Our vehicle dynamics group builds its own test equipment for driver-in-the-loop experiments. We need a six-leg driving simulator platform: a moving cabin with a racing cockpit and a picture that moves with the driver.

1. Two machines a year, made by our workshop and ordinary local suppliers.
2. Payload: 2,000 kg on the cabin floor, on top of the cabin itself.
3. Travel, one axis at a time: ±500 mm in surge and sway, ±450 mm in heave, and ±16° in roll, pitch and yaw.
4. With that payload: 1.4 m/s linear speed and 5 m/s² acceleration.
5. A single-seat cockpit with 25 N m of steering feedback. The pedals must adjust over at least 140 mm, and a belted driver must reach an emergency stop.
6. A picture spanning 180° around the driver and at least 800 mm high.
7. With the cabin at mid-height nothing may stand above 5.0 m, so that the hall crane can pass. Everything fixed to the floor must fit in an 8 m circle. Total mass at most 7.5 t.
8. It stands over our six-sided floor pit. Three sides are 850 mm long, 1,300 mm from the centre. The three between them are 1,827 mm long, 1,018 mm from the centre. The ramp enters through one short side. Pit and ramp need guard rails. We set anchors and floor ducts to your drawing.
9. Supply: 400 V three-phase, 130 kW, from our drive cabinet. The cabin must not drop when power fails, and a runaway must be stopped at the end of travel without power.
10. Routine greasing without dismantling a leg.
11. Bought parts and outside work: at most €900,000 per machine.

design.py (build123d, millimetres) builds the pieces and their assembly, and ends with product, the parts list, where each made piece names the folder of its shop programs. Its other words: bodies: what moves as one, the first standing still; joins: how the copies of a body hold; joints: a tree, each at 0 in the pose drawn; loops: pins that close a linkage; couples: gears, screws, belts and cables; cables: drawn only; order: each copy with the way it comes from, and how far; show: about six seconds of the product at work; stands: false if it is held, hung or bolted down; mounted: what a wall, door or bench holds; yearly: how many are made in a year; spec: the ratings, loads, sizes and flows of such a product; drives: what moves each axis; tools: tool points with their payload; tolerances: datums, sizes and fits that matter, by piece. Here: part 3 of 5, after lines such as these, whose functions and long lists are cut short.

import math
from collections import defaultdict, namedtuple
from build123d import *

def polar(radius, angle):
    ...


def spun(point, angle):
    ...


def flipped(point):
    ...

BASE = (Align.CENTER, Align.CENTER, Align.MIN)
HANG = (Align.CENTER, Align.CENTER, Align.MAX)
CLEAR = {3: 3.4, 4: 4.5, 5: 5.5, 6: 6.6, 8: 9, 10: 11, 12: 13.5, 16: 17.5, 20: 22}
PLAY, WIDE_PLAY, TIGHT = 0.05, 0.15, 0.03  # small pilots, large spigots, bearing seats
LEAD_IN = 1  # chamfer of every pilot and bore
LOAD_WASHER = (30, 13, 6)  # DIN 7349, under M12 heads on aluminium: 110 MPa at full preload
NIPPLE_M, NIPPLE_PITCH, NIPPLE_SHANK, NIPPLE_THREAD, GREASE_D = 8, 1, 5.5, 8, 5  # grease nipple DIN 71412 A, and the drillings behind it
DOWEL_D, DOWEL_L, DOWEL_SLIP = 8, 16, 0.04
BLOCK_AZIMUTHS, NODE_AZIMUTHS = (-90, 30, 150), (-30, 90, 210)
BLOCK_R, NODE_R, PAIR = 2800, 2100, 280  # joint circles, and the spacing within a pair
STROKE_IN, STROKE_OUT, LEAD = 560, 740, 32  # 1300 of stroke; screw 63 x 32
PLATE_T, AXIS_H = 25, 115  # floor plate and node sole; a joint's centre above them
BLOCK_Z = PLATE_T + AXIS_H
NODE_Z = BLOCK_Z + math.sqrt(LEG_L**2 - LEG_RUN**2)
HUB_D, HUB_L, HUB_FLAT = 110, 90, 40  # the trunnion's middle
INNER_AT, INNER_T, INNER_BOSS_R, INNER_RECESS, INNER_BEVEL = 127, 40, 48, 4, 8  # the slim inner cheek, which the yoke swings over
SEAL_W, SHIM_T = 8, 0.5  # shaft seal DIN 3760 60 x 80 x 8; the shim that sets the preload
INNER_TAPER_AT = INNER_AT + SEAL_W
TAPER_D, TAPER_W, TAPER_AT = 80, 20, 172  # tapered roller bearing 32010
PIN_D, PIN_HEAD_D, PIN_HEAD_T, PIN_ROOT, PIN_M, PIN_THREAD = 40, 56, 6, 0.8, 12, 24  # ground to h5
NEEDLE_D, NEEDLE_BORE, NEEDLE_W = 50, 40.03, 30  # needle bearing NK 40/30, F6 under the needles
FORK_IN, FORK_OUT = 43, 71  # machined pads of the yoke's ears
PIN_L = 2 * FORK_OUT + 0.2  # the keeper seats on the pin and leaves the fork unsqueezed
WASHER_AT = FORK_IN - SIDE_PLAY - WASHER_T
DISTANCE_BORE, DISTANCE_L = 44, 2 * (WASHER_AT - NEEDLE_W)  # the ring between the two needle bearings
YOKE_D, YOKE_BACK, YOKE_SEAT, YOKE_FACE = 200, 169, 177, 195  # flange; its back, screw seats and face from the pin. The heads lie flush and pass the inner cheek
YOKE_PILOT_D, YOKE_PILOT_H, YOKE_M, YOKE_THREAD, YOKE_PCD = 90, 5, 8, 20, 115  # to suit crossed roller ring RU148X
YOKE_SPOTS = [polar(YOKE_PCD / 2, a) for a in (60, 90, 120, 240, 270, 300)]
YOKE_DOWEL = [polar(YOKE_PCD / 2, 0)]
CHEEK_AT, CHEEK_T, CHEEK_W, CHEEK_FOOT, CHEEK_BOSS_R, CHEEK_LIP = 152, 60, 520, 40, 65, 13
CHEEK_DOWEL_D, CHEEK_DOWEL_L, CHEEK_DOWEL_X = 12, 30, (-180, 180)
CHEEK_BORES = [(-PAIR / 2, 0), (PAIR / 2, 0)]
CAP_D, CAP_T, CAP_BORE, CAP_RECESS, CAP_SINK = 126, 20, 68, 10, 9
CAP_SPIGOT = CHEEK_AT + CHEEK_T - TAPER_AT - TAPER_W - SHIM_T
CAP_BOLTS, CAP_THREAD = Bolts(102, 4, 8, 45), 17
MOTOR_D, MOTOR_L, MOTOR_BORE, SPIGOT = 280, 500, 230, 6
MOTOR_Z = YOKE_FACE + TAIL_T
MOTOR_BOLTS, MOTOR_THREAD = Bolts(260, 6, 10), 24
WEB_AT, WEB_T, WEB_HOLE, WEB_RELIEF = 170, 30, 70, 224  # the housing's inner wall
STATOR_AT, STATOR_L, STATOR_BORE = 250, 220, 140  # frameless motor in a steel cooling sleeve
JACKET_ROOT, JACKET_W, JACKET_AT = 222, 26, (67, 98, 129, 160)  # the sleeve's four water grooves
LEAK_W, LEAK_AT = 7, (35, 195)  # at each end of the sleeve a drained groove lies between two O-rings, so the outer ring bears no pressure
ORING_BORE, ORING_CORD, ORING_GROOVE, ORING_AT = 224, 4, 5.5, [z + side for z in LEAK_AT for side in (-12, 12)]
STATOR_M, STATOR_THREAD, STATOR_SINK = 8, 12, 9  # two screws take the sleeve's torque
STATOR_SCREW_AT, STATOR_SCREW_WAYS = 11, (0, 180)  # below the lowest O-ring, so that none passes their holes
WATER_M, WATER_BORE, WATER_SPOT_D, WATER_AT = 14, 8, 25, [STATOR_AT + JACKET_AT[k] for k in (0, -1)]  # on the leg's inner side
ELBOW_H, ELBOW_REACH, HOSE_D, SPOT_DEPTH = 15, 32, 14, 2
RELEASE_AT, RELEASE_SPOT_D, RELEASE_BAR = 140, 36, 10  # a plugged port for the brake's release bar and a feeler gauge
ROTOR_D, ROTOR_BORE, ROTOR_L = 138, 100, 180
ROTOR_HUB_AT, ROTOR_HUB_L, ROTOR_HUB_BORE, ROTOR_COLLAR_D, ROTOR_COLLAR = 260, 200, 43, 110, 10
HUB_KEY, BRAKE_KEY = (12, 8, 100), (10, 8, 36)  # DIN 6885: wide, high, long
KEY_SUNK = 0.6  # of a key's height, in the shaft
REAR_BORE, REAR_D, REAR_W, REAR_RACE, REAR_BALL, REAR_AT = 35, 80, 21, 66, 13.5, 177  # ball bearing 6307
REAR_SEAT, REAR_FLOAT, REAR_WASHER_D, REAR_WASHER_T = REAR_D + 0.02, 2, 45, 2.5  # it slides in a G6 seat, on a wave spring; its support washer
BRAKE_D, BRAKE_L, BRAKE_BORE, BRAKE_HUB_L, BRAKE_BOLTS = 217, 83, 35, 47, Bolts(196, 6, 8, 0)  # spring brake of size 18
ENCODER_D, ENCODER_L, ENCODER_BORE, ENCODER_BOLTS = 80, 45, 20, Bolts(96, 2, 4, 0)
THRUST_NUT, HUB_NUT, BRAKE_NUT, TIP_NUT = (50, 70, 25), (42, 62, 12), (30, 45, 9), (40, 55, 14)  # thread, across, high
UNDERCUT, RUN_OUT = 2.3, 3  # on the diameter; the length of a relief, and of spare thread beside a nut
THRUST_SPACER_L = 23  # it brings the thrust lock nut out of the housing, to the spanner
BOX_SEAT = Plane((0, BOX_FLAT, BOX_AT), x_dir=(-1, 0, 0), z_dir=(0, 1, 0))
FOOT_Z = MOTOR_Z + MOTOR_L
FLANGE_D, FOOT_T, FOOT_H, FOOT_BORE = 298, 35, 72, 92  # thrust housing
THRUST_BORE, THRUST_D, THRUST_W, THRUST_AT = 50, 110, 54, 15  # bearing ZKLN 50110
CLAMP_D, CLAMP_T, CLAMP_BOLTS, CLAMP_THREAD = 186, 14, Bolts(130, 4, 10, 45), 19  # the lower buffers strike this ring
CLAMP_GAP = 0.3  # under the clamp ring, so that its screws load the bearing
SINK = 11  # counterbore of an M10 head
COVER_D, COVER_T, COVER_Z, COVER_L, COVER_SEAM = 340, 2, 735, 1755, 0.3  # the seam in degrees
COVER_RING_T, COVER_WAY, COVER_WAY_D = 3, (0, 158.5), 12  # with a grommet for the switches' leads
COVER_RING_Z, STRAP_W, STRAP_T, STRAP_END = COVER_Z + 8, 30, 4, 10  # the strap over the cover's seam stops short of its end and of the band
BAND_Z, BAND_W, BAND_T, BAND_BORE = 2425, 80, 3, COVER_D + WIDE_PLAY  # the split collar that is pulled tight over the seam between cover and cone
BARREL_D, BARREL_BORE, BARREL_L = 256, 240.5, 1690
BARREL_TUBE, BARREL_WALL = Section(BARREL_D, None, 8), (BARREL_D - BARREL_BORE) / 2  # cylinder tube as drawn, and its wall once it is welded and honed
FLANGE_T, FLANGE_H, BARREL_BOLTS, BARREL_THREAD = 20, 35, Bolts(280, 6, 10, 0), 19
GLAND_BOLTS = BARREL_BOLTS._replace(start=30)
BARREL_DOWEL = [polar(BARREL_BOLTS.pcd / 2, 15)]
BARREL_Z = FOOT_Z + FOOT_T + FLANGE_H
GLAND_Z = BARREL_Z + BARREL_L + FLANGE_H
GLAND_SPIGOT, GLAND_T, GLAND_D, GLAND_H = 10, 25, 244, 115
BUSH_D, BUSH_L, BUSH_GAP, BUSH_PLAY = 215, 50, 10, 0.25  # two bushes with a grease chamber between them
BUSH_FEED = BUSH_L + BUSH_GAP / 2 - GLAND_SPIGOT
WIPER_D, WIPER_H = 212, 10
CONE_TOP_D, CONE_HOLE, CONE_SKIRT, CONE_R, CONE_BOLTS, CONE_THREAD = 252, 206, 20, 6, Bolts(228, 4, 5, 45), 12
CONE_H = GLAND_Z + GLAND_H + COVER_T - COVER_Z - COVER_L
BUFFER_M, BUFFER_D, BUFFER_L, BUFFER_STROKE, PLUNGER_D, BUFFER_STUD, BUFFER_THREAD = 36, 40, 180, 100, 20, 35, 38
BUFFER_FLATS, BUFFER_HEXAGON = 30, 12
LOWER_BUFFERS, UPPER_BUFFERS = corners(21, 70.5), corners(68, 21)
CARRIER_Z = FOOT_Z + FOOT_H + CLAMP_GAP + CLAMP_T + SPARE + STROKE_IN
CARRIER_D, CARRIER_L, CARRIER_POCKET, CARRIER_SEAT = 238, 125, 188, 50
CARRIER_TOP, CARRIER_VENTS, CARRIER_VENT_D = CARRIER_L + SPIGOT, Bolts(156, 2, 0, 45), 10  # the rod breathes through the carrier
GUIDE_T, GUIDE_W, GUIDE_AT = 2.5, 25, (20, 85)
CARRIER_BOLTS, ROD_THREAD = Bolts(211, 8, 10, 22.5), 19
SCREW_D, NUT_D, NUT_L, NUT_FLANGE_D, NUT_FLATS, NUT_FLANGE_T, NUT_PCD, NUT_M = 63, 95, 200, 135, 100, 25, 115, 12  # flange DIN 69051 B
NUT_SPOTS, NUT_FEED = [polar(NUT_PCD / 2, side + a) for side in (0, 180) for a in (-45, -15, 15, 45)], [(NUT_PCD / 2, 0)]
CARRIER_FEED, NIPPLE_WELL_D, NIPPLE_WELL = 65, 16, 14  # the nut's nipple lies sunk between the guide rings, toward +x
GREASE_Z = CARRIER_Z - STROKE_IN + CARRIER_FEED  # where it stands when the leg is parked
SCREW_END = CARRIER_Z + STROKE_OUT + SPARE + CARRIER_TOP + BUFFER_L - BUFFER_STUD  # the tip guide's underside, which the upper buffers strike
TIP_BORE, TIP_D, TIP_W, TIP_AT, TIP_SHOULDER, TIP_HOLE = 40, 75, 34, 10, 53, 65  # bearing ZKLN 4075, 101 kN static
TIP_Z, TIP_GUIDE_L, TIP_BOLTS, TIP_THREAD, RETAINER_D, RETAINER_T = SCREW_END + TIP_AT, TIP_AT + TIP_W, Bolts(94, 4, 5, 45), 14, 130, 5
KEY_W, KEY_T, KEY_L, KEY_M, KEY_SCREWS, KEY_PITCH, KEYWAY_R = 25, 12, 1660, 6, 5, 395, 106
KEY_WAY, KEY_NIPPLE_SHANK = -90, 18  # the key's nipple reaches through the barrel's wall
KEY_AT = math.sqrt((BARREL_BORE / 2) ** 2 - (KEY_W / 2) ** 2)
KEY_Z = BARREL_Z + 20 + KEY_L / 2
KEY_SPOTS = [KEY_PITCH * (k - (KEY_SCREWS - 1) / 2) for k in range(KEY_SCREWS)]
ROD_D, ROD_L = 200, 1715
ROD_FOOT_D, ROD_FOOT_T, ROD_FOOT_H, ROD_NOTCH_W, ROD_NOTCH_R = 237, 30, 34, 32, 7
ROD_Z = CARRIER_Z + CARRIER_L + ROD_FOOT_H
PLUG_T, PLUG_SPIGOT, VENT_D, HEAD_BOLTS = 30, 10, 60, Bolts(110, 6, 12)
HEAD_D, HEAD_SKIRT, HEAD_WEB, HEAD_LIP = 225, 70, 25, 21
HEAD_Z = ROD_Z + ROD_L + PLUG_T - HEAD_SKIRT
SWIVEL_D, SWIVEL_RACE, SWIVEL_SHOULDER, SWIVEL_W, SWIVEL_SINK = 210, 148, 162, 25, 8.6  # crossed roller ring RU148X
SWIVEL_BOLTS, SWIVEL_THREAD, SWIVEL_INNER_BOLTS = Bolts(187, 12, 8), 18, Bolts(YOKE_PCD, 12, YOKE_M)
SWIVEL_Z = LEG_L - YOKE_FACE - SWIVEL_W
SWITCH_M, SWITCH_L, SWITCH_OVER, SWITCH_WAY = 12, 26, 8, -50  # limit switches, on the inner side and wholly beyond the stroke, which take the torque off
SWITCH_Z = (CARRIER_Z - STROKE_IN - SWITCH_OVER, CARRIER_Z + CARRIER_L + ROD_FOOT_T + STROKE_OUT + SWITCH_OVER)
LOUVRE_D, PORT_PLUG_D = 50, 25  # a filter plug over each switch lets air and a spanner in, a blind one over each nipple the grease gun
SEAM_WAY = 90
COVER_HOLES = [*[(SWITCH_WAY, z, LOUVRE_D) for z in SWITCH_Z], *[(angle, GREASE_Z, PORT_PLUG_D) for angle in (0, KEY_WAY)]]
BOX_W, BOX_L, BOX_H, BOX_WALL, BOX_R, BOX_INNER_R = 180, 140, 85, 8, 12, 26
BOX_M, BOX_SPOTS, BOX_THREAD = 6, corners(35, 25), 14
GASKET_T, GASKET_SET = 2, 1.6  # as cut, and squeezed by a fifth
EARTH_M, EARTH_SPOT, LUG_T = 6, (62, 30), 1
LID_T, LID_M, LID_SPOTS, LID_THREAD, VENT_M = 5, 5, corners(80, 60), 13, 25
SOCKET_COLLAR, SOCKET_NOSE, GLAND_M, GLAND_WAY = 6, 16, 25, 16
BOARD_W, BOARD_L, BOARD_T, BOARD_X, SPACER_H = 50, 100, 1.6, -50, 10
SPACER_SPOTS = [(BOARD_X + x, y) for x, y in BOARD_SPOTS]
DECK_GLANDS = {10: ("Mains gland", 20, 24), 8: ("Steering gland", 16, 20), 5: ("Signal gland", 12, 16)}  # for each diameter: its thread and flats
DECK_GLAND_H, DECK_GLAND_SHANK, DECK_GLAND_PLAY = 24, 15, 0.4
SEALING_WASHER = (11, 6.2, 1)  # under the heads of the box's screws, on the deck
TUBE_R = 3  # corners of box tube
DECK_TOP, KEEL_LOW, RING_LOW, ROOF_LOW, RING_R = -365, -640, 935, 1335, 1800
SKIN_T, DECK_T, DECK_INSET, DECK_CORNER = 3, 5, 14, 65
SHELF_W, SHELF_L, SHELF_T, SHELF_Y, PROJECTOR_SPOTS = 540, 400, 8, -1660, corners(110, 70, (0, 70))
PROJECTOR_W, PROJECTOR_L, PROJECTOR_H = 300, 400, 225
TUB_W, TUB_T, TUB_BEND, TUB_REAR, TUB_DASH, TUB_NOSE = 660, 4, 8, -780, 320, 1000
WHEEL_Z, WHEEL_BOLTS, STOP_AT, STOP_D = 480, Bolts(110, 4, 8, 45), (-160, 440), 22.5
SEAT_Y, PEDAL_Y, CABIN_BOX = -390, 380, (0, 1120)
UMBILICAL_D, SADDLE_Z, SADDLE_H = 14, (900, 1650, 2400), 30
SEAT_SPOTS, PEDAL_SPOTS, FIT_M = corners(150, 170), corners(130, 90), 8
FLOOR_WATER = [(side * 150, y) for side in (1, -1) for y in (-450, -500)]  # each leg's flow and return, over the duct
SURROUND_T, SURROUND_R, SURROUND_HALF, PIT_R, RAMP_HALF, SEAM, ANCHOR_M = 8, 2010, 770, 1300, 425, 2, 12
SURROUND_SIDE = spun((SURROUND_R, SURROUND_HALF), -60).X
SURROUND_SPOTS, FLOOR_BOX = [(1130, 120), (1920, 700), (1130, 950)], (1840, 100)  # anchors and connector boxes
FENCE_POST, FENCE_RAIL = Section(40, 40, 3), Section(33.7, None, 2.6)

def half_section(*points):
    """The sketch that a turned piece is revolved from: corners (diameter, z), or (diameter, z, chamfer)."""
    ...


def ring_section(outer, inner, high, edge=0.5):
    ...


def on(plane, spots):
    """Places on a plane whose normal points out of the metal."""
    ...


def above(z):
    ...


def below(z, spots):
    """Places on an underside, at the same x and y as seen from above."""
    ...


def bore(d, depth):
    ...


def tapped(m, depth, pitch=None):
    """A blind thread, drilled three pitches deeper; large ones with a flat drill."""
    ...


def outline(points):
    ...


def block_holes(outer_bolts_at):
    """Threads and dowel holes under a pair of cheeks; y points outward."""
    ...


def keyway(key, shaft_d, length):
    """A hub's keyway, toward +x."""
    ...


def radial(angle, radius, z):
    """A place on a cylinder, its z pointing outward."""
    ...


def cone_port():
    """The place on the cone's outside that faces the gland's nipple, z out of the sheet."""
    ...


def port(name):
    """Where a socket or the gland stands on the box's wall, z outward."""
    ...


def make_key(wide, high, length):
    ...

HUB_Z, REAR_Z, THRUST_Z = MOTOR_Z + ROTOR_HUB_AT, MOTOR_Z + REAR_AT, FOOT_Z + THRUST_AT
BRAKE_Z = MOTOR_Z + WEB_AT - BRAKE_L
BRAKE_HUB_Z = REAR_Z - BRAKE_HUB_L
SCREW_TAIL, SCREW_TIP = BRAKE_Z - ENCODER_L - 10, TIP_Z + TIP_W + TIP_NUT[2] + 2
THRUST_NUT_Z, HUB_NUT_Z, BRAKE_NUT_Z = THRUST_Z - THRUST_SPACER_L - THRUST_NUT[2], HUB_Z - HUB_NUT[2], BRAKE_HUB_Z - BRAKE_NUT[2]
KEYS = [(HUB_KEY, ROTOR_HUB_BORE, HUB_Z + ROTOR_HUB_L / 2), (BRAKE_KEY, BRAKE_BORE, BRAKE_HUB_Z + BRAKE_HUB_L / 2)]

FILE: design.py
def key_place(key, shaft_d, z):
    return Pos(shaft_d / 2 - key[1] * KEY_SUNK, 0, z)


def make_ball_screw():
    """The screw with its machined ends; z as on the leg."""
    slip = 0.02
    steps = [  # diameter, where it begins, and the chamfer there
        (ENCODER_BORE, SCREW_TAIL, LEAD_IN),
        (BRAKE_NUT[0], BRAKE_NUT_Z - RUN_OUT, LEAD_IN), (BRAKE_NUT[0] - UNDERCUT, BRAKE_HUB_Z), (BRAKE_BORE - slip, BRAKE_HUB_Z + RUN_OUT, 0.5), (REAR_BORE, REAR_Z),
        (HUB_NUT[0] - UNDERCUT, REAR_Z + REAR_W + REAR_WASHER_T),
        (HUB_NUT[0], HUB_NUT_Z - RUN_OUT, LEAD_IN), (HUB_NUT[0] - UNDERCUT, HUB_Z), (ROTOR_HUB_BORE - slip, HUB_Z + RUN_OUT, 0.5),
        (THRUST_NUT[0] - UNDERCUT, HUB_Z + ROTOR_HUB_L),
        (THRUST_BORE, THRUST_NUT_Z - RUN_OUT, LEAD_IN), (SCREW_D, THRUST_Z + THRUST_W), (TIP_SHOULDER, SCREW_END - 2), (TIP_BORE, TIP_Z)]
    profile = [corner for step, following in zip(steps, steps[1:]) for corner in (step, (step[0], following[1]))]
    with BuildPart() as part:
        revolve(half_section((0, SCREW_TAIL), *profile, steps[-1], (TIP_BORE, SCREW_TIP, LEAD_IN), (0, SCREW_TIP)), Axis.Z)
        for key in KEYS:
            with Locations(key_place(*key)):
                add(make_key(*key[0]), mode=Mode.SUBTRACT)
    return part.part


def make_ball_nut():
    d, hole = NUT_D - PLAY, SCREW_D + 0.1
    with BuildPart() as part:
        revolve(half_section((hole, 0), (NUT_FLANGE_D, 0, 1), (NUT_FLANGE_D, NUT_FLANGE_T), (d, NUT_FLANGE_T), (d, NUT_L, 2), (hole, NUT_L)), Axis.Z)
        Box(2 * NUT_FLANGE_D, NUT_FLATS, 3 * NUT_L, mode=Mode.INTERSECT)
        with below(0, NUT_SPOTS):
            bore(CLEAR[NUT_M], NUT_FLANGE_T)
        with on(above(NUT_FLANGE_T), NUT_FEED):
            bore(GREASE_D + 1, NUT_FLANGE_T / 2 + GREASE_D)
        with Locations(radial(0, NUT_PCD / 2, NUT_FLANGE_T / 2)):
            bore(GREASE_D, NUT_PCD / 2)
    return part.part


def make_guide_ring(hole, thick, gap):
    with BuildPart() as part:
        revolve(ring_section(hole - 0.1, hole - 2 * thick, GUIDE_W), Axis.Z)
        Box(gap, hole, 3 * GUIDE_W, align=(Align.CENTER, Align.MAX, Align.CENTER), mode=Mode.SUBTRACT)
    return part.part


def make_buffer(nose):
    """A hydraulic buffer that is screwed in to its shoulder at z = 0."""
    tail, tip = nose - BUFFER_L, nose + BUFFER_STROKE
    with BuildPart() as part:
        revolve(half_section((0, tail), (BUFFER_M, tail, LEAD_IN), (BUFFER_M, 0), (BUFFER_D, 0), (BUFFER_D, nose), (PLUNGER_D, nose), (PLUNGER_D, tip, LEAD_IN),
                             (0, tip)), Axis.Z)
        with BuildSketch(above(nose)):
            Circle(BUFFER_D)
            RegularPolygon(BUFFER_FLATS / 2, 6, major_radius=False, mode=Mode.SUBTRACT)
        extrude(amount=-BUFFER_HEXAGON, mode=Mode.SUBTRACT)
    return part.part


def make_stator():
    """Water runs both ways round each groove of the sleeve, and on to the next through a notch at the far side."""
    with BuildPart() as part:
        revolve(ring_section(MOTOR_BORE - 2 * PLAY, STATOR_BORE, STATOR_L, LEAD_IN), Axis.Z)
        for root, width, heights in ((JACKET_ROOT, JACKET_W, JACKET_AT), (ORING_BORE, ORING_GROOVE, ORING_AT), (ORING_BORE, LEAK_W, LEAK_AT)):
            for low, high in ((z - width / 2, z + width / 2) for z in heights):
                revolve(half_section((root, low), (MOTOR_D, low), (MOTOR_D, high), (root, high)), Axis.Z, mode=Mode.SUBTRACT)
        with Locations(*[radial(90 + 180 * k, JACKET_ROOT / 2 + 0.5, (low + high) / 2) for k, (low, high) in enumerate(zip(JACKET_AT, JACKET_AT[1:]))]):
            Box(JACKET_W, MOTOR_D, JACKET_W, align=BASE, mode=Mode.SUBTRACT)
        with Locations(*[radial(angle, MOTOR_BORE / 2, STATOR_SCREW_AT) for angle in STATOR_SCREW_WAYS]):
            tapped(STATOR_M, STATOR_THREAD)
    return part.part


def make_o_ring():
    with BuildPart() as part:
        Torus((ORING_BORE + ORING_CORD) / 2, ORING_CORD / 2)
    return part.part

def make_water_elbow():
    """A swivel elbow whose hose tail points along +x."""
    with BuildPart() as part:
        Cylinder(WATER_M / 2, WATER_M, align=HANG)
        with BuildSketch():
            RegularPolygon(9.5, 6, major_radius=False, rotation=30)
        extrude(amount=ELBOW_H + 10)
        with Locations(radial(0, ELBOW_REACH, ELBOW_H)):
            Cylinder(HOSE_D / 2, ELBOW_REACH, align=HANG)
            bore(WATER_BORE, ELBOW_REACH)
        with below(-WATER_M, [(0, 0)]):
            bore(WATER_BORE + 1, WATER_M + ELBOW_H + 5)
    return part.part


def make_nipple(shank):
    with BuildPart() as part:
        revolve(half_section((0, -shank), (NIPPLE_M, -shank, 0.6), (NIPPLE_M, 0), (4.8, 0), (4.8, 5.5), (6.5, 7), (4.5, 9.5), (0, 9.5)), Axis.Z)
        with BuildSketch():
            RegularPolygon(5.5, 6, major_radius=False)
        extrude(amount=3)
        with below(-shank, [(0, 0)]):
            bore(3, shank + 5)
    return part.part


def make_brake():
    """Magnet body, armature and friction flange, round the room for the disc."""
    with BuildPart() as part:
        revolve(half_section((60, 0), (BRAKE_D, 0, 2), (BRAKE_D, BRAKE_L), (WEB_HOLE, BRAKE_L), (WEB_HOLE, BRAKE_L - 6), (176, BRAKE_L - 6),
                             (176, BRAKE_L - 18), (60, BRAKE_L - 18)), Axis.Z)
        with below(0, BRAKE_BOLTS.spots):
            bore(CLEAR[BRAKE_BOLTS.m], BRAKE_L)
        with below(0, ENCODER_BOLTS.spots):
            tapped(ENCODER_BOLTS.m, 10)
        with on(Plane.XZ.offset(BRAKE_D / 2), [(0, MOTOR_Z + RELEASE_AT - BRAKE_Z)]):  # the hand release's socket
            bore(RELEASE_BAR, 2 * RELEASE_BAR)
    return part.part


def make_brake_disc():
    low, high = BRAKE_Z + BRAKE_L - 17.8 - BRAKE_HUB_Z, BRAKE_Z + BRAKE_L - 6.2 - BRAKE_HUB_Z
    with BuildPart() as part:
        revolve(half_section((BRAKE_BORE, 0), (52, 0), (52, low), (174, low), (174, high), (52, high), (52, BRAKE_HUB_L), (BRAKE_BORE, BRAKE_HUB_L)), Axis.Z)
        keyway(BRAKE_KEY, BRAKE_BORE, BRAKE_HUB_L)
    return part.part


def make_encoder():
    with BuildPart() as part:
        revolve(half_section((30.2, 0), (ENCODER_D, 0, 2), (ENCODER_D, ENCODER_L - 4), (108, ENCODER_L - 4), (108, ENCODER_L), (30.2, ENCODER_L)), Axis.Z)
        with on(above(ENCODER_L), ENCODER_BOLTS.spots):
            bore(CLEAR[ENCODER_BOLTS.m], 4)
    return part.part


def make_encoder_hub():
    with BuildPart() as part:
        revolve(half_section((ENCODER_BORE, -9), (38, -9), (38, -1), (30, -1), (30, ENCODER_L), (ENCODER_BORE, ENCODER_L)), Axis.Z)
    return part.part


def make_limit_switch():
    with BuildPart() as part:
        Cylinder(SWITCH_M / 2, SWITCH_L, align=BASE)
        with BuildSketch(above(BARREL_WALL - 0.5)):
            RegularPolygon(8.5, 6, major_radius=False)
        extrude(amount=4)
    return part.part


def make_socket(m, plug):
    """A flange socket that screws into the box's wall; its nose has a key for the plug."""
    with BuildPart() as part:
        Cylinder(m / 2, BOX_WALL, align=HANG)
        with BuildSketch():
            RegularPolygon(plug[0] / 2 + 2, 6, major_radius=False)
        extrude(amount=SOCKET_COLLAR)
        Cylinder(plug[0] / 2, SOCKET_COLLAR + SOCKET_NOSE, align=BASE)
        with on(above(SOCKET_COLLAR + SOCKET_NOSE), [(0, 0)]):
            bore(plug[0] - 6, SOCKET_NOSE - 4)
            with Locations((plug[0] / 2 - 3.5, 0)):
                Box(2, 3, SOCKET_NOSE - 4, align=HANG)
    return part.part


def make_plug(thread, d, length):
    with BuildPart() as part:
        revolve(half_section((thread, 0), (d, 0, 1), (d, 0.4 * length, 1), (d - 7, 0.4 * length), (d - 7, 0.8 * length), (0.6 * d, length), (0, length),
                             (0, SOCKET_NOSE), (thread, SOCKET_NOSE)), Axis.Z)
    return part.part


def make_cable_gland():
    with BuildPart() as part:
        Cylinder(GLAND_M / 2, BOX_WALL, align=HANG)
        with BuildSketch():
            RegularPolygon(15, 6, major_radius=False)
        extrude(amount=16)
        Cylinder(13, 24, align=BASE)
        Cylinder(GLAND_WAY / 2, 60, mode=Mode.SUBTRACT)
    return part.part


def make_deck_gland(lead):
    """A gland with a long thread and an O-ring under its collar; its cap nut has closed seal and claws on the lead."""
    _, m, flats = DECK_GLANDS[lead]
    with BuildPart() as part:
        revolve(half_section((lead, -DECK_GLAND_SHANK), (m, -DECK_GLAND_SHANK, LEAD_IN), (m, 0), (flats - 1, 0), (flats - 1, DECK_GLAND_H, 3), (lead, DECK_GLAND_H)), Axis.Z)
        for z, high in ((0, 4), (DECK_GLAND_H / 2, 8)):
            with BuildSketch(above(z)):
                RegularPolygon(flats / 2, 6, major_radius=False)
                Circle(lead / 2, mode=Mode.SUBTRACT)
            extrude(amount=high)
    return part.part


def make_sealing_washer():
    with BuildPart() as part:
        revolve(ring_section(*SEALING_WASHER, 0.1), Axis.Z)
    return part.part


def make_grommet(d, wall):
    """A push-in grommet: a collar above the wall, a tapered barb below it."""
    z = wall / 2
    with BuildPart() as part:
        revolve(half_section((d - 3, -z - 3), (d - 1, -z - 3), (d + 1, -z), (d, -z), (d, z), (d + 4, z), (d + 4, z + 2, 1), (d - 3, z + 2)), Axis.Z)
    return part.part


def make_cover_plug(hole, neck):
    """A soft plug whose collar and barb straddle the curved cover."""
    d = hole - 0.6
    with BuildPart() as part:
        revolve(half_section((d - 5, 0), (d - 5, -neck - 3), (d - 1, -neck - 3), (d + 1.6, -neck), (d, -neck), (d, 0), (d + 6, 0), (d + 6, 2, 1), (0, 2),
                             (0, 0)), Axis.Z)
    return part.part


def make_louvre():
    with BuildPart() as part:
        add(make_cover_plug(LOUVRE_D, 2 * COVER_T + 0.1))
        with BuildSketch():
            with GridLocations(7, 0, 6, 1):
                Rectangle(5, LOUVRE_D)
            Circle(LOUVRE_D / 2 - 3.3, mode=Mode.INTERSECT)
        extrude(amount=2, mode=Mode.SUBTRACT)
    return part.part


def make_blanking_plug():
    with BuildPart() as part:
        Cylinder(GLAND_M / 2, BOX_WALL, align=HANG)
        with BuildSketch():
            RegularPolygon(14, 6, major_radius=False)
        extrude(amount=4)
    return part.part


def make_earth_lug():
    """A ring terminal whose barrel points to -y."""
    with BuildPart() as part:
        with BuildSketch():
            Circle(5.5)
            Rectangle(6, 10, align=(Align.CENTER, Align.MAX))
            Circle(CLEAR[EARTH_M] / 2, mode=Mode.SUBTRACT)
        extrude(amount=LUG_T)
        with Locations((0, -13, 0)):
            Box(7, 10, 7, align=BASE)
    return part.part


def make_vent_plug():
    with BuildPart() as part:
        revolve(half_section((0, -LID_T), (VENT_M, -LID_T), (VENT_M, 0), (44, 0), (44, 10, 3), (0, 10)), Axis.Z)
    return part.part


def make_spacer():
    with BuildPart() as part:
        with BuildSketch():
            RegularPolygon(2.75, 6, major_radius=False)
        extrude(amount=SPACER_H)
        Cylinder(1.5, 6, align=HANG)
        with on(above(SPACER_H), [(0, 0)]):
            bore(3, 7)
    return part.part


def make_post_cap():
    with BuildPart() as part:
        with BuildSketch():
            RectangleRounded(FENCE_POST.w, FENCE_POST.w, TUBE_R)
        extrude(amount=5)
        Box(FENCE_POST.w - 2 * FENCE_POST.wall, FENCE_POST.w - 2 * FENCE_POST.wall, 15, align=HANG)
    return part.part


def make_saddle():
    """Shut on both umbilicals, so that each loop keeps its slack."""
    with BuildPart() as part:
        with Locations((0, COVER_D / 2 - 10, 0)):
            Box(56, SADDLE_H + 10, 30, align=(Align.CENTER, Align.MIN, Align.CENTER))
        Cylinder(COVER_D / 2 + 0.05, 40, mode=Mode.SUBTRACT)
        Box(STRAP_W + 4, COVER_D + 2 * STRAP_T + 1, 40, mode=Mode.SUBTRACT)
        with Locations(*[(x, (COVER_D + SADDLE_H) / 2, 0) for x in (-12, 12)]):
            Cylinder(UMBILICAL_D / 2, 40, mode=Mode.SUBTRACT)
    return part.part


def make_projector():
    """The lens looks to +y."""
    with BuildPart() as part:
        Box(PROJECTOR_W, PROJECTOR_L, PROJECTOR_H, align=BASE)
        fillet(part.edges().filter_by(Axis.Y), 15)
        with Locations(Pos(0, PROJECTOR_L / 2, PROJECTOR_H / 2) * Rot(-90, 0, 0)):
            Cone(55, 70, 80, align=BASE)
        with below(0, PROJECTOR_SPOTS):
            tapped(FIT_M, 16)
    return part.part


def make_seat():
    """A reclined racing shell; the driver looks to +y."""
    with BuildPart() as part:
        with BuildSketch(Plane.YZ) as side_view:
            add(outline([(-220, 0), (330, 0), (400, 230), (120, 260), (-190, 640), (-250, 800), (-370, 780), (-330, 330)]))
            fillet(side_view.vertices().filter_by(lambda v: v.Y > 1), 45)
        extrude(amount=250, both=True)
        with BuildSketch(Plane.YZ) as hollow:
            add(outline([(460, 170), (40, 50), (-110, 110), (-270, 520), (-310, 860), (460, 860)]))
            fillet(hollow.vertices().filter_by(lambda v: v.X < 400 and v.Y < 600), 120)
        extrude(amount=205, both=True, mode=Mode.SUBTRACT)
        with below(0, SEAT_SPOTS):
            tapped(FIT_M, 20)
    return part.part


def make_pedal_set():
    with BuildPart() as part:
        Box(300, 240, 30, align=BASE)
        with Locations(*[Pos(x, 0, 20) * Rot(-15, 0, 0) for x in (-70, 70)]):
            Box(24, 20, 180, align=BASE)
            with Locations((0, -14, 190)):
                Box(80, 10, 130)
        with below(0, PEDAL_SPOTS):
            tapped(FIT_M, 20)
    return part.part


def make_steering_motor():
    with BuildPart() as part:
        revolve(half_section((0, 0), (150, 0, 2), (150, 190, 8), (40.2, 190), (40.2, 150), (0, 150)), Axis.Z)
        with below(0, WHEEL_BOLTS.spots):
            tapped(WHEEL_BOLTS.m, 16)
    return part.part


def make_steering_wheel():
    with BuildPart() as part:
        with Locations((0, 0, 150.2)):
            Cylinder(20, 110, align=BASE)
        with BuildSketch(above(260)):
            RectangleRounded(280, 170, 50)
            with Locations((-88, 15), (88, 15)):
                RectangleRounded(44, 80, 18, mode=Mode.SUBTRACT)
        extrude(amount=28)
    return part.part


def make_stop_button():
    """Mushroom head and contact block, clamped through the tub's wall."""
    with BuildPart() as part:
        revolve(half_section((0, -TUB_T - 40), (22, -TUB_T - 40), (22, 0), (30, 0), (30, 16), (40, 16), (40, 30, 4), (0, 30)), Axis.Z)
    return part.part


# ---------------------------------------------------------------- where each copy goes, and in which order

PLACES, BODIES, JOINS, JOINTS, LOOPS, COUPLES, DRIVES, MOUNTED = defaultdict(list), defaultdict(list, base=[]), [], [], [], [], [], []
OVER = Rot(180, 0, 0)
INNER_SEALS = {}  # the shaft seal that each trunnion brings with it


def xyz(vector):
    return [round(v, 5) for v in Vector(vector)]


def point(place, x=0, y=0, z=0):
    return (place * Pos(x, y, z)).position


def way(place, x=0, y=0, z=1):
    return point(place, x, y, z) - place.position


def frame(origin, outward, z):
    """A place whose y lies as near to outward as its z allows."""
    return Plane(origin, outward.cross(z), z).location


def join(how, first, *others):
    JOINS.extend([first, other, how] for other in others)


def copy(kind, body, place):
    PLACES[kind].append(place)
    BODIES[body].append(name := f"{kind}-{len(PLACES[kind])}")
    return name


class Bench(list):
    """The steps that build the product, or a group that is built aside."""

    def step(self, names, source=None, travel=0, **words):
        self.append({"put": names, **({"from": xyz(source.normalized()), "travel": travel} if source else {}), **words})
        return names

    def put(self, kind, body, place, source=None, travel=0, **words):
        return self.step([copy(kind, body, place)], source, travel, **words)[0]

    def unit(self, parts, source, travel):
        """The fixed and the moving part of something bought."""
        return self.step([copy(*part) for part in parts], source, travel)

    def screws(self, m, length, body, seat, spots, deep=0, reach=None):
        """Screws whose heads bear on the xy plane of seat, so deep in a pocket; reach gives the way to a screw's place where it isn't straight."""
        names, out = [copy(f"Screw M{m}x{length}", body, seat * Pos(x, y)) for x, y in spots], length + deep + 5
        if not reach:
            return self.step(names, way(seat), out)
        for name, spot in zip(names, spots):
            self.step([name], path=[xyz(way(seat) * out), *[xyz(move) for move in reach(way(seat, *spot, 0))]])

    def screws_up(self, m, length, body, seat, spots, **words):
        return self.screws(m, length, body, seat * OVER, [(x, -y) for x, y in spots], **words)

    def dowel(self, body, face, spot, holder, sign=1):
        """A dowel, pressed halfway into the holder, whose face looks along sign times z."""
        join("press", self.put("Dowel", body, face * Pos(*spot, -DOWEL_L / 2), way(face) * sign, DOWEL_L), holder)

    def group(self, name, bench, source, travel):
        self.append({"group": name, "steps": bench})
        self.step(["@" + name], source, travel)


def sideways(offset):
    """Screws that stand round a shaft or tube come from the side."""
    return [offset.normalized() * 300]


def hinge(name, parent, child, at, axis, **words):
    JOINTS.append({"name": name, "type": "hinge", "on": parent, "moves": child, "at": xyz(at), "axis": xyz(axis), **words})


class Leg:
    """The frames of one leg. Side 1 leans anticlockwise from its floor block, side -1 clockwise."""

    def __init__(self, number, azimuth, side):
        self.number, self.azimuth, self.side, self.node = number, azimuth, side, (azimuth + 60 * side + 30) % 360 - 30
        self.low, self.high = spun((BLOCK_R, side * PAIR / 2, BLOCK_Z), azimuth), spun((NODE_R, -side * PAIR / 2, NODE_Z), self.node)
        self.along, self.low_axis, self.high_axis = (self.high - self.low).normalized(), spun((1, 0), azimuth), spun((1, 0), self.node)
        self.frame, self.top = frame(self.low, self.low_axis, self.along), frame(self.high, self.high_axis, -self.along)
        self.box = self.at(MOTOR_Z) * BOX_SEAT.location
        self.floor_box = Rot(0, 0, azimuth) * Pos(FLOOR_BOX[0], side * FLOOR_BOX[1], SURROUND_T) * Rot(0, 0, 90)
        self.elbows = [self.at(MOTOR_Z) * radial(-90, MOTOR_D / 2 - SPOT_DEPTH, z) * Rot(0, 0, -90 * side) for z in WATER_AT]
        self.floor_elbows = [Rot(0, 0, azimuth) * Pos(BLOCK_R + y, x, PLATE_T) * Rot(0, 0, 90 * side) for x, y in FLOOR_WATER if x * side > 0]
        self.cross, self.barrel, self.screw, self.tip, self.rod, self.yoke, self.head = (
            f"{body} {number}" for body in ("floor cross", "barrel", "screw", "tip guide", "rod", "upper yoke", "cabin cross"))

    def at(self, z):
        return self.frame * Pos(0, 0, z)


LEGS = [Leg(2 * k + j + 1, azimuth, side) for k, azimuth in enumerate(BLOCK_AZIMUTHS) for j, side in enumerate((1, -1))]
CABIN = Pos(0, 0, NODE_Z)


def fit_trunnion(name, bench, body, cheek_body, yoke, axis, source, travel):
    """A trunnion with its needle bearings, shut in between a distance ring and the thrust washers.

    The inner cheek is blind, so its seal and cone go on here, on the bench press, with the trunnion's outer end on the anvil.
    """
    aside, place = Bench(), Plane(yoke.position, way(yoke, 1, 0, 0), axis).location
    trunnion = aside.put("Trunnion", body, place)
    INNER_SEALS[trunnion] = aside.put("Shaft seal", cheek_body, place * OVER * Pos(0, 0, INNER_AT), -axis, INNER_T)
    join("press", aside.put("Taper bearing cone", body, place * OVER * Pos(0, 0, INNER_TAPER_AT), -axis, INNER_T), trunnion)
    aside.put("Distance ring", body, yoke * Rot(0, 90, 0) * Pos(0, 0, -DISTANCE_L / 2), way(yoke, 1, 0, 0), 2 * HUB_FLAT)
    for turn in (90, -90):
        face = yoke * Rot(0, turn, 0)
        join("press", aside.put("Needle bearing", body, face * Pos(0, 0, WASHER_AT - NEEDLE_W), way(face), NEEDLE_W + 5), trunnion)
        join("glue", aside.put("Thrust washer", body, face * Pos(0, 0, WASHER_AT), way(face), 10), trunnion)
    bench.group(name, aside, source, travel)
    return trunnion


def fit_pin(bench, body, fork, yoke, side):
    """The pin is chilled, and drawn in by its thread from the side of the pair's other leg."""
    pin = yoke * Rot(0, 90 * side, 0) * Pos(0, 0, -FORK_OUT)
    join("press", bench.put("Cross pin", body, pin, -way(pin), PIN_L + 2), fork)
    bench.put("Keeper", body, pin * Pos(0, 0, PIN_L), way(pin), 15)
    bench.screws(PIN_M, 25, body, pin * Pos(0, 0, PIN_L + PIN_HEAD_T), [(0, 0)])
    bench.put("Grease nipple", body, pin * Pos(0, 0, -PIN_HEAD_T) * OVER, -way(pin), 10)


def cheek_place(block, outward):
    """block: y outward, z away from the plate, origin between the two joints."""
    normal = way(block, 0, outward, 0)
    return Plane(block.position + normal * (CHEEK_AT if outward > 0 else INNER_AT), way(block).cross(normal), normal).location


def fit_inner_cheek(bench, body, cheek):
    """An inner cheek with the cups of its two tapered roller bearings. The cones only lie into them, and a split drift seats the seals behind them."""
    holder = bench.put("Inner cheek", body, cheek)
    join("press", holder, *[bench.put("Taper bearing cup", body, cheek * Pos(x, y, SEAL_W), -way(cheek), INNER_T) for x, y in CHEEK_BORES])
    return holder


def fit_bearings(bench, body, holder, cheek, crosses):
    """An outer cheek's two tapered roller bearings, with the shims and caps that preload them. crosses: (body, trunnion, centre)."""
    for x, y in CHEEK_BORES:
        seat = cheek * Pos(x, y, TAPER_AT - CHEEK_AT)
        cross, trunnion, _ = min(crosses, key=lambda c: (c[2] - seat.position).length)
        cone, cup = bench.unit([("Taper bearing cone", cross, seat), ("Taper bearing cup", body, seat)], way(cheek), CHEEK_T)
        join("press", cone, trunnion)
        join("press", cup, holder)
        bench.put("Shim", body, seat * Pos(0, 0, TAPER_W), way(cheek), CAP_SPIGOT + 10)
        bench.put("Bearing cap", body, cheek * Pos(x, y, CHEEK_T), way(cheek), CAP_SPIGOT + 10)
        bench.screws(CAP_BOLTS.m, 25, body, cheek * Pos(x, y, CHEEK_T + CAP_T - CAP_SINK), CAP_BOLTS.spots)


def fit_cheek_dowels(bench, body, block, holder):
    for x, y in block_holes(0)[1]:
        join("press", bench.put("Cheek dowel", body, block * Pos(x, y, -AXIS_H - CHEEK_DOWEL_L / 2), way(block), CHEEK_DOWEL_L), holder)


def fit_box(bench, body, place, screw, **words):
    bench.put("Terminal box", body, place, way(place), 30)
    bench.screws(BOX_M, screw, body, place * Pos(0, 0, BOX_WALL), BOX_SPOTS)
    fill_box(bench, body, place, **words)


def fill_box(bench, body, place, board=False, signal="Signal"):
    """A box's two sockets and plugs, earth screw, gasket and vented lid; a leg's has the board and a gland."""
    out = way(place)
    for name, kind in (("power", "Power"), ("signal", signal)):
        seat = place * port(name)
        bench.put(f"{kind} socket", body, seat, way(seat), 15)
        bench.put(f"{kind} plug", body, seat * Pos(0, 0, SOCKET_COLLAR), way(seat), 20)
    bench.put("Earth lug", body, place * Pos(*EARTH_SPOT, BOX_WALL), out, BOX_H)
    bench.screws(EARTH_M, 8, body, place * Pos(0, 0, BOX_WALL + LUG_T), [EARTH_SPOT], deep=BOX_H)
    bench.put("Cable gland" if board else "Blanking plug", body, place * port("gland"), way(place * port("gland")), 15)
    if board:
        bench.step([copy("Spacer", body, place * Pos(x, y, BOX_WALL)) for x, y in SPACER_SPOTS], out, BOX_H)
        bench.put("Leg board", body, place * Pos(BOARD_X, 0, BOX_WALL + SPACER_H), out, BOX_H)
        bench.screws(3, 6, body, place * Pos(0, 0, BOX_WALL + SPACER_H + BOARD_T), SPACER_SPOTS)
    top = place * Pos(0, 0, BOX_H + GASKET_SET + LID_T)
    bench.put("Box gasket", body, place * Pos(0, 0, BOX_H + GASKET_SET / 2), out, 20)
    bench.put("Box lid", body, top * Pos(0, 0, -LID_T / 2), out, 20)
    bench.screws(LID_M, 16, body, top, LID_SPOTS)
    bench.put("Vent plug", body, top, out, 15)


def build_drive(bench, leg):
    """Thrust bearing, ball screw, motor, brake, encoder and the lower yoke."""
    n, at, up, down, fixed, turning = leg.number, leg.at, leg.along, -leg.along, leg.barrel, leg.screw
    housing = bench.put("Thrust housing", fixed, at(FOOT_Z))
    bench.dowel(fixed, at(FOOT_Z + FOOT_T), BARREL_DOWEL[0], housing)
    bench.unit([("Thrust bearing inner", turning, at(THRUST_Z)), ("Thrust bearing outer", fixed, at(THRUST_Z))], up, FOOT_H)
    bench.put("Clamp ring", fixed, at(FOOT_Z + FOOT_H + CLAMP_GAP), up, 20)
    bench.screws(CLAMP_BOLTS.m, 30, fixed, at(FOOT_Z + FOOT_H + CLAMP_GAP + CLAMP_T), CLAMP_BOLTS.spots)
    screw, nut = bench.unit([("Ball screw", turning, at(0)), ("Ball nut", leg.rod, at(CARRIER_Z + CARRIER_SEAT - NUT_FLANGE_T))], up, 620)
    bench.put("Thrust spacer", turning, at(THRUST_Z - THRUST_SPACER_L), down, 500)
    bench.put("Thrust lock nut", turning, at(THRUST_NUT_Z), down, 500)
    join("press", bench.put("Hub key", turning, leg.frame * key_place(*KEYS[0]), way(leg.frame, 1, 0, 0), 15), screw)

    aside = Bench()
    hub = aside.put("Rotor hub", turning, at(HUB_Z))
    rotor = aside.put("Motor rotor", turning, at(HUB_Z + ROTOR_HUB_L - ROTOR_COLLAR - ROTOR_L), down, ROTOR_HUB_L)
    join("glue", rotor, hub)
    bench.group(f"rotor {n}", aside, down, 450)
    bench.put("Hub lock nut", turning, at(HUB_NUT_Z), down, 240)
    bench.put("Support washer", turning, at(REAR_Z + REAR_W), down, 180)

    aside = Bench()
    motor = aside.put("Motor housing", fixed, at(MOTOR_Z))
    aside.put("Wave spring", fixed, at(REAR_Z - REAR_FLOAT), up, 340)
    aside.unit([("Rear bearing inner", turning, at(REAR_Z)), ("Rear bearing outer", fixed, at(REAR_Z))], up, 340)
    sleeve, inner_side = Bench(), at(MOTOR_Z) * Plane.XZ.offset(MOTOR_D / 2).location
    stator = sleeve.put("Motor stator", fixed, at(MOTOR_Z + STATOR_AT))
    for z in ORING_AT:
        sleeve.put("Jacket seal", fixed, at(MOTOR_Z + STATOR_AT + z), in_place="opened")
    aside.group(f"stator {n}", sleeve, up, 270)
    for angle in STATOR_SCREW_WAYS:
        aside.screws(STATOR_M, 25, fixed, at(MOTOR_Z + STATOR_AT) * radial(angle, MOTOR_D / 2 - STATOR_SINK, STATOR_SCREW_AT), [(0, 0)], deep=STATOR_SINK)
    aside.step([copy("Water elbow", fixed, place) for place in leg.elbows], way(inner_side), 20)
    aside.put("Blanking plug", fixed, inner_side * Pos(0, RELEASE_AT, -SPOT_DEPTH), way(inner_side), 15)
    aside.dowel(fixed, at(FOOT_Z), MOTOR_BOLTS.dowel[0], motor)
    aside.dowel(fixed, at(MOTOR_Z), MOTOR_BOLTS.dowel[0], motor, -1)
    bench.group(f"motor {n}", aside, down, MOTOR_L)
    bench.screws(MOTOR_BOLTS.m, 45, fixed, at(FOOT_Z + FOOT_T - SINK), MOTOR_BOLTS.spots)

    join("press", bench.put("Brake key", turning, leg.frame * key_place(*KEYS[1]), path=[xyz(way(leg.frame, 12, 0, 0)), xyz(down * 200)]), screw)
    bench.unit([("Brake", fixed, at(BRAKE_Z)), ("Brake disc", turning, at(BRAKE_HUB_Z))], down, 200)
    bench.screws_up(BRAKE_BOLTS.m, 100, fixed, at(BRAKE_Z), BRAKE_BOLTS.spots)
    bench.put("Brake lock nut", turning, at(BRAKE_NUT_Z), down, 150)
    _, collar = bench.unit([("Encoder", fixed, at(BRAKE_Z - ENCODER_L)), ("Encoder hub", turning, at(BRAKE_Z - ENCODER_L))], down, 110)
    join("clamp", collar, screw)
    bench.screws_up(ENCODER_BOLTS.m, 12, fixed, at(BRAKE_Z - 4), ENCODER_BOLTS.spots)
    bench.put("Tail cover", fixed, at(YOKE_FACE), down, 30)
    bench.screws_up(MOTOR_BOLTS.m, 45, fixed, at(YOKE_FACE), MOTOR_BOLTS.spots)
    aside = Bench()  # the lower yoke takes the motor's torque, so it has a dowel
    leg.fork = aside.put("Yoke", fixed, leg.frame)
    aside.dowel(fixed, at(YOKE_FACE), YOKE_DOWEL[0], leg.fork)
    bench.group(f"lower yoke {n}", aside, down, 30)
    bench.screws_up(YOKE_M, 35, fixed, at(YOKE_SEAT), YOKE_SPOTS)

    hinge(f"screw {n}", fixed, turning, point(leg.frame, z=THRUST_Z), up)
    JOINTS.append({"name": f"leg {n}", "type": "slide", "on": fixed, "moves": leg.rod, "at": xyz(point(leg.frame, z=GLAND_Z)), "axis": xyz(up),
                   "range": [-STROKE_IN, STROKE_OUT]})
    COUPLES.append({"follows": f"screw {n}", "drive": f"leg {n}", "ratio": -360 / LEAD, "between": [screw, nut], "unit": True})
    DRIVES.append({"joint": f"leg {n}", "by": [stator, rotor], "rated": 15900, "peak": 33000, "speed": 1300, "brake": True})

def build_leg(leg):
    """A whole leg, from its lower yoke to its upper trunnion."""
    bench, n, at, up, down, fixed, rod = Bench(), leg.number, leg.at, leg.along, -leg.along, leg.barrel, leg.rod
    build_drive(bench, leg)
    bench.put("Nut carrier", rod, at(CARRIER_Z), up, 1250)
    for z in GUIDE_AT:
        bench.put("Guide ring", rod, at(CARRIER_Z + z), in_place="wound")
    bench.screws_up(NUT_M, 45, rod, at(CARRIER_Z + CARRIER_SEAT - NUT_FLANGE_T), NUT_SPOTS, deep=CARRIER_SEAT, reach=sideways)
    for spot in LOWER_BUFFERS:
        bench.put("Lower buffer", rod, at(CARRIER_Z + CARRIER_SEAT) * Pos(*spot) * OVER,
                  path=[xyz(move) for move in (down * (BUFFER_L + 10), *sideways(way(leg.frame, *spot, 0)))])
    bench.step([copy("Upper buffer", rod, at(CARRIER_Z + CARRIER_TOP) * Pos(*spot)) for spot in UPPER_BUFFERS], up, 1150)
    beside, inward = way(leg.frame, 1, 0, 0), way(leg.frame, *polar(1, SWITCH_WAY), 0)
    bench.put("Grease nipple", rod, at(CARRIER_Z) * radial(0, CARRIER_D / 2 - NIPPLE_WELL, CARRIER_FEED), beside, 25)

    aside = Bench()
    aside.put("Tip guide", leg.tip, at(SCREW_END))
    aside.put("Tip guide ring", leg.tip, at(TIP_Z), in_place="wound")
    aside.unit([("Tip bearing inner", leg.screw, at(TIP_Z)), ("Tip bearing outer", leg.tip, at(TIP_Z))], up, TIP_GUIDE_L)
    aside.put("Tip retainer", leg.tip, at(TIP_Z + TIP_W + RETAINER_T / 2), up, 10)
    aside.screws(TIP_BOLTS.m, 16, leg.tip, at(TIP_Z + TIP_W + RETAINER_T), TIP_BOLTS.spots)
    bench.group(f"tip guide {n}", aside, up, 70)
    bench.put("Tip lock nut", leg.screw, at(TIP_Z + TIP_W), up, 25)
    hinge(f"tip bearing {n}", leg.screw, leg.tip, point(leg.frame, z=TIP_Z), up)

    aside = Bench()  # TIG welds on the honed tube; tube, plug and the bead between them are then ground to size, the foot true to them, and the rod chromed
    tube = aside.put("Rod", rod, at(ROD_Z))
    join("weld", tube, aside.put("Rod foot", rod, at(ROD_Z - ROD_FOOT_H), down, 20), aside.put("Rod plug", rod, at(ROD_Z + ROD_L), up, 20))
    bench.group(f"rod {n}", aside, up, 1100)
    bench.screws_up(CARRIER_BOLTS.m, 130, rod, at(CARRIER_Z + SINK), CARRIER_BOLTS.spots, deep=SINK, reach=sideways)

    aside = Bench()  # TIG fillet welds; the bore is then honed through all three pieces, and the flanges are ground square to it and drilled
    tube = aside.put("Barrel", fixed, at(BARREL_Z))
    join("weld", tube, aside.put("Barrel flange", fixed, at(BARREL_Z - FLANGE_H), down, 20), aside.put("Barrel flange", fixed, at(GLAND_Z) * OVER, up, 20))
    aside.put("Guide key", fixed, at(KEY_Z) * Pos(0, KEY_T / 2 - KEY_AT, 0), up, BARREL_L + FLANGE_H)
    aside.screws(KEY_M, 20, fixed, at(KEY_Z) * Plane.XZ.offset(BARREL_D / 2).location, [(0, z) for z in KEY_SPOTS])
    aside.put("Key nipple", fixed, leg.frame * radial(KEY_WAY, BARREL_D / 2, GREASE_Z), way(leg.frame, 0, -1, 0), 25)
    bench.group(f"barrel {n}", aside, up, 2650)
    bench.screws(BARREL_BOLTS.m, 35, fixed, at(BARREL_Z - FLANGE_H + FLANGE_T), BARREL_BOLTS.spots, reach=sideways)

    aside = Bench()
    gland = aside.put("Gland", fixed, at(GLAND_Z))
    for z in (BUSH_L + BUSH_GAP, 0):
        join("glue", gland, aside.put("Rod bush", fixed, at(GLAND_Z - GLAND_SPIGOT + z), down, z + BUSH_L + 5))  # retaining compound
    join("press", gland, aside.put("Wiper", fixed, at(GLAND_Z + GLAND_H - WIPER_H), up, 15))
    aside.put("Grease nipple", fixed, at(GLAND_Z) * radial(0, GLAND_D / 2, BUSH_FEED), beside, 10)
    aside.dowel(fixed, at(GLAND_Z), BARREL_DOWEL[0], gland, -1)
    bench.group(f"gland {n}", aside, up, 930)
    bench.screws(GLAND_BOLTS.m, 45, fixed, at(GLAND_Z + GLAND_T), GLAND_BOLTS.spots)

    aside, top = Bench(), at(COVER_Z + COVER_L + CONE_H)  # TIG welds; strap and band are stitched, the band over the dressed seam
    cover = aside.put("Barrel cover", fixed, at(COVER_Z) * Rot(0, 0, SEAM_WAY))
    cone, ring = aside.put("Cover cone", fixed, top * OVER, up, 20), aside.put("Cover ring", fixed, at(COVER_RING_Z), down, 20)
    outward = way(leg.frame, 0, 1, 0)
    join("weld", cover, cone, ring, aside.put("Seam strap", fixed, at(COVER_Z + STRAP_END) * Pos(0, (COVER_D + STRAP_T) / 2), outward, 20))
    join("weld", cover, aside.put("Cover band", fixed, at(BAND_Z) * Rot(0, 0, SEAM_WAY), up, 220))
    join("snap", aside.put("Grommet", fixed, at(COVER_RING_Z) * Pos(*COVER_WAY) * OVER, down, 20), ring)
    if leg is UMBILICAL_LEG:
        join("glue", cover, *aside.step([copy("Cable saddle", fixed, at(z)) for z in SADDLE_Z], outward, 20))
    bench.group(f"cover {n}", aside, up, 2670)
    bench.screws(CONE_BOLTS.m, 12, fixed, top, CONE_BOLTS.spots)
    # The cover's ring can't pass the switches' leads, so the switches go in through the louvres' holes, and a cord draws each lead down to the grommet
    bench.step([copy("Limit switch", fixed, leg.frame * radial(SWITCH_WAY, BARREL_BORE / 2 + 0.5, z)) for z in SWITCH_Z], inward, 60)
    plugs = [("Louvre" if d == LOUVRE_D else "Port plug", leg.frame * radial(angle, COVER_D / 2, z), cover) for angle, z, d in COVER_HOLES]
    for kind, place, wall in (*plugs, ("Port plug", top * OVER * cone_port(), cone)):
        join("snap", wall, bench.put(kind, fixed, place, way(place), 15))
    fit_box(bench, fixed, leg.box, 20, board=True)

    bench.put("Rod head", rod, at(HEAD_Z), up, HEAD_SKIRT + 10)
    web = at(HEAD_Z + HEAD_SKIRT + HEAD_WEB)
    bench.step([copy("Load washer", rod, web * Pos(*spot)) for spot in HEAD_BOLTS.spots], up, 100)
    bench.screws(HEAD_BOLTS.m, 50, rod, web * Pos(0, 0, LOAD_WASHER[2]), HEAD_BOLTS.spots)
    bench.unit([("Swivel outer", rod, at(SWIVEL_Z)), ("Swivel inner", leg.yoke, leg.top * Pos(0, 0, YOKE_FACE))], up, 35)
    bench.screws(SWIVEL_BOLTS.m, 30, rod, at(SWIVEL_Z + SWIVEL_W - SWIVEL_SINK), SWIVEL_BOLTS.spots)
    fork = bench.put("Yoke", leg.yoke, leg.top, up, 30)
    bench.screws_up(YOKE_M, 35, leg.yoke, leg.top * Pos(0, 0, YOKE_SEAT), YOKE_SPOTS)
    leg.upper = (leg.head, fit_trunnion(f"upper trunnion {n}", bench, leg.head, "cabin", leg.top, leg.high_axis, up, 120), leg.high)
    fit_pin(bench, leg.yoke, fork, leg.top, -leg.side)

    hinge(f"floor trunnion {n}", "base", leg.cross, leg.low, leg.low_axis, range=[-37, 37])
    hinge(f"floor pin {n}", leg.cross, fixed, leg.low, way(leg.frame, 1, 0, 0), range=[-30, 30])
    hinge(f"swivel {n}", rod, leg.yoke, point(leg.frame, z=SWIVEL_Z), up)
    hinge(f"cabin pin {n}", leg.yoke, leg.head, leg.high, way(leg.top, 1, 0, 0), range=[-36, 41])
    if n == 1:
        hinge("cabin trunnion 1", leg.head, "cabin", leg.high, leg.high_axis, range=[-50, 50])
    else:
        for side in (1, -1):  # the trunnion's two bearings
            LOOPS.append({"between": [leg.head, "cabin"], "at": xyz(leg.high + leg.high_axis * side * (TAPER_AT + TAPER_W / 2)), "axis": xyz(leg.high_axis)})
    return bench


UMBILICAL_LEG = LEGS[2]
UMBILICAL_BOX = Rot(0, 0, 90) * Pos((PIT_R + SURROUND_SIDE) / 2, 0, SURROUND_T) * Rot(0, 0, 90)
DECK = CABIN * Pos(0, 0, DECK_TOP + DECK_T)
DECK_BOX = DECK * Pos(*CABIN_BOX, -DECK_T) * OVER


def sector(plane, node, side=1):
    """The place of a tube or plate at a node, or of its mirror image at the node's other side."""
    if side < 0:
        x, y = flipped(plane.x_dir), flipped(plane.y_dir)
        plane = Plane(flipped(plane.origin), x, x.cross(y))
    return Rot(0, 0, node) * plane.location


HALVES = [(node, side) for node in NODE_AZIMUTHS for side in (1, -1)]
DOOR_HALVES = [(-30, -1), (210, 1)]


def neighbour(node, side):
    """The half that faces this one across the middle of a side."""
    return (node + 120 * side + 30) % 360 - 30, -side
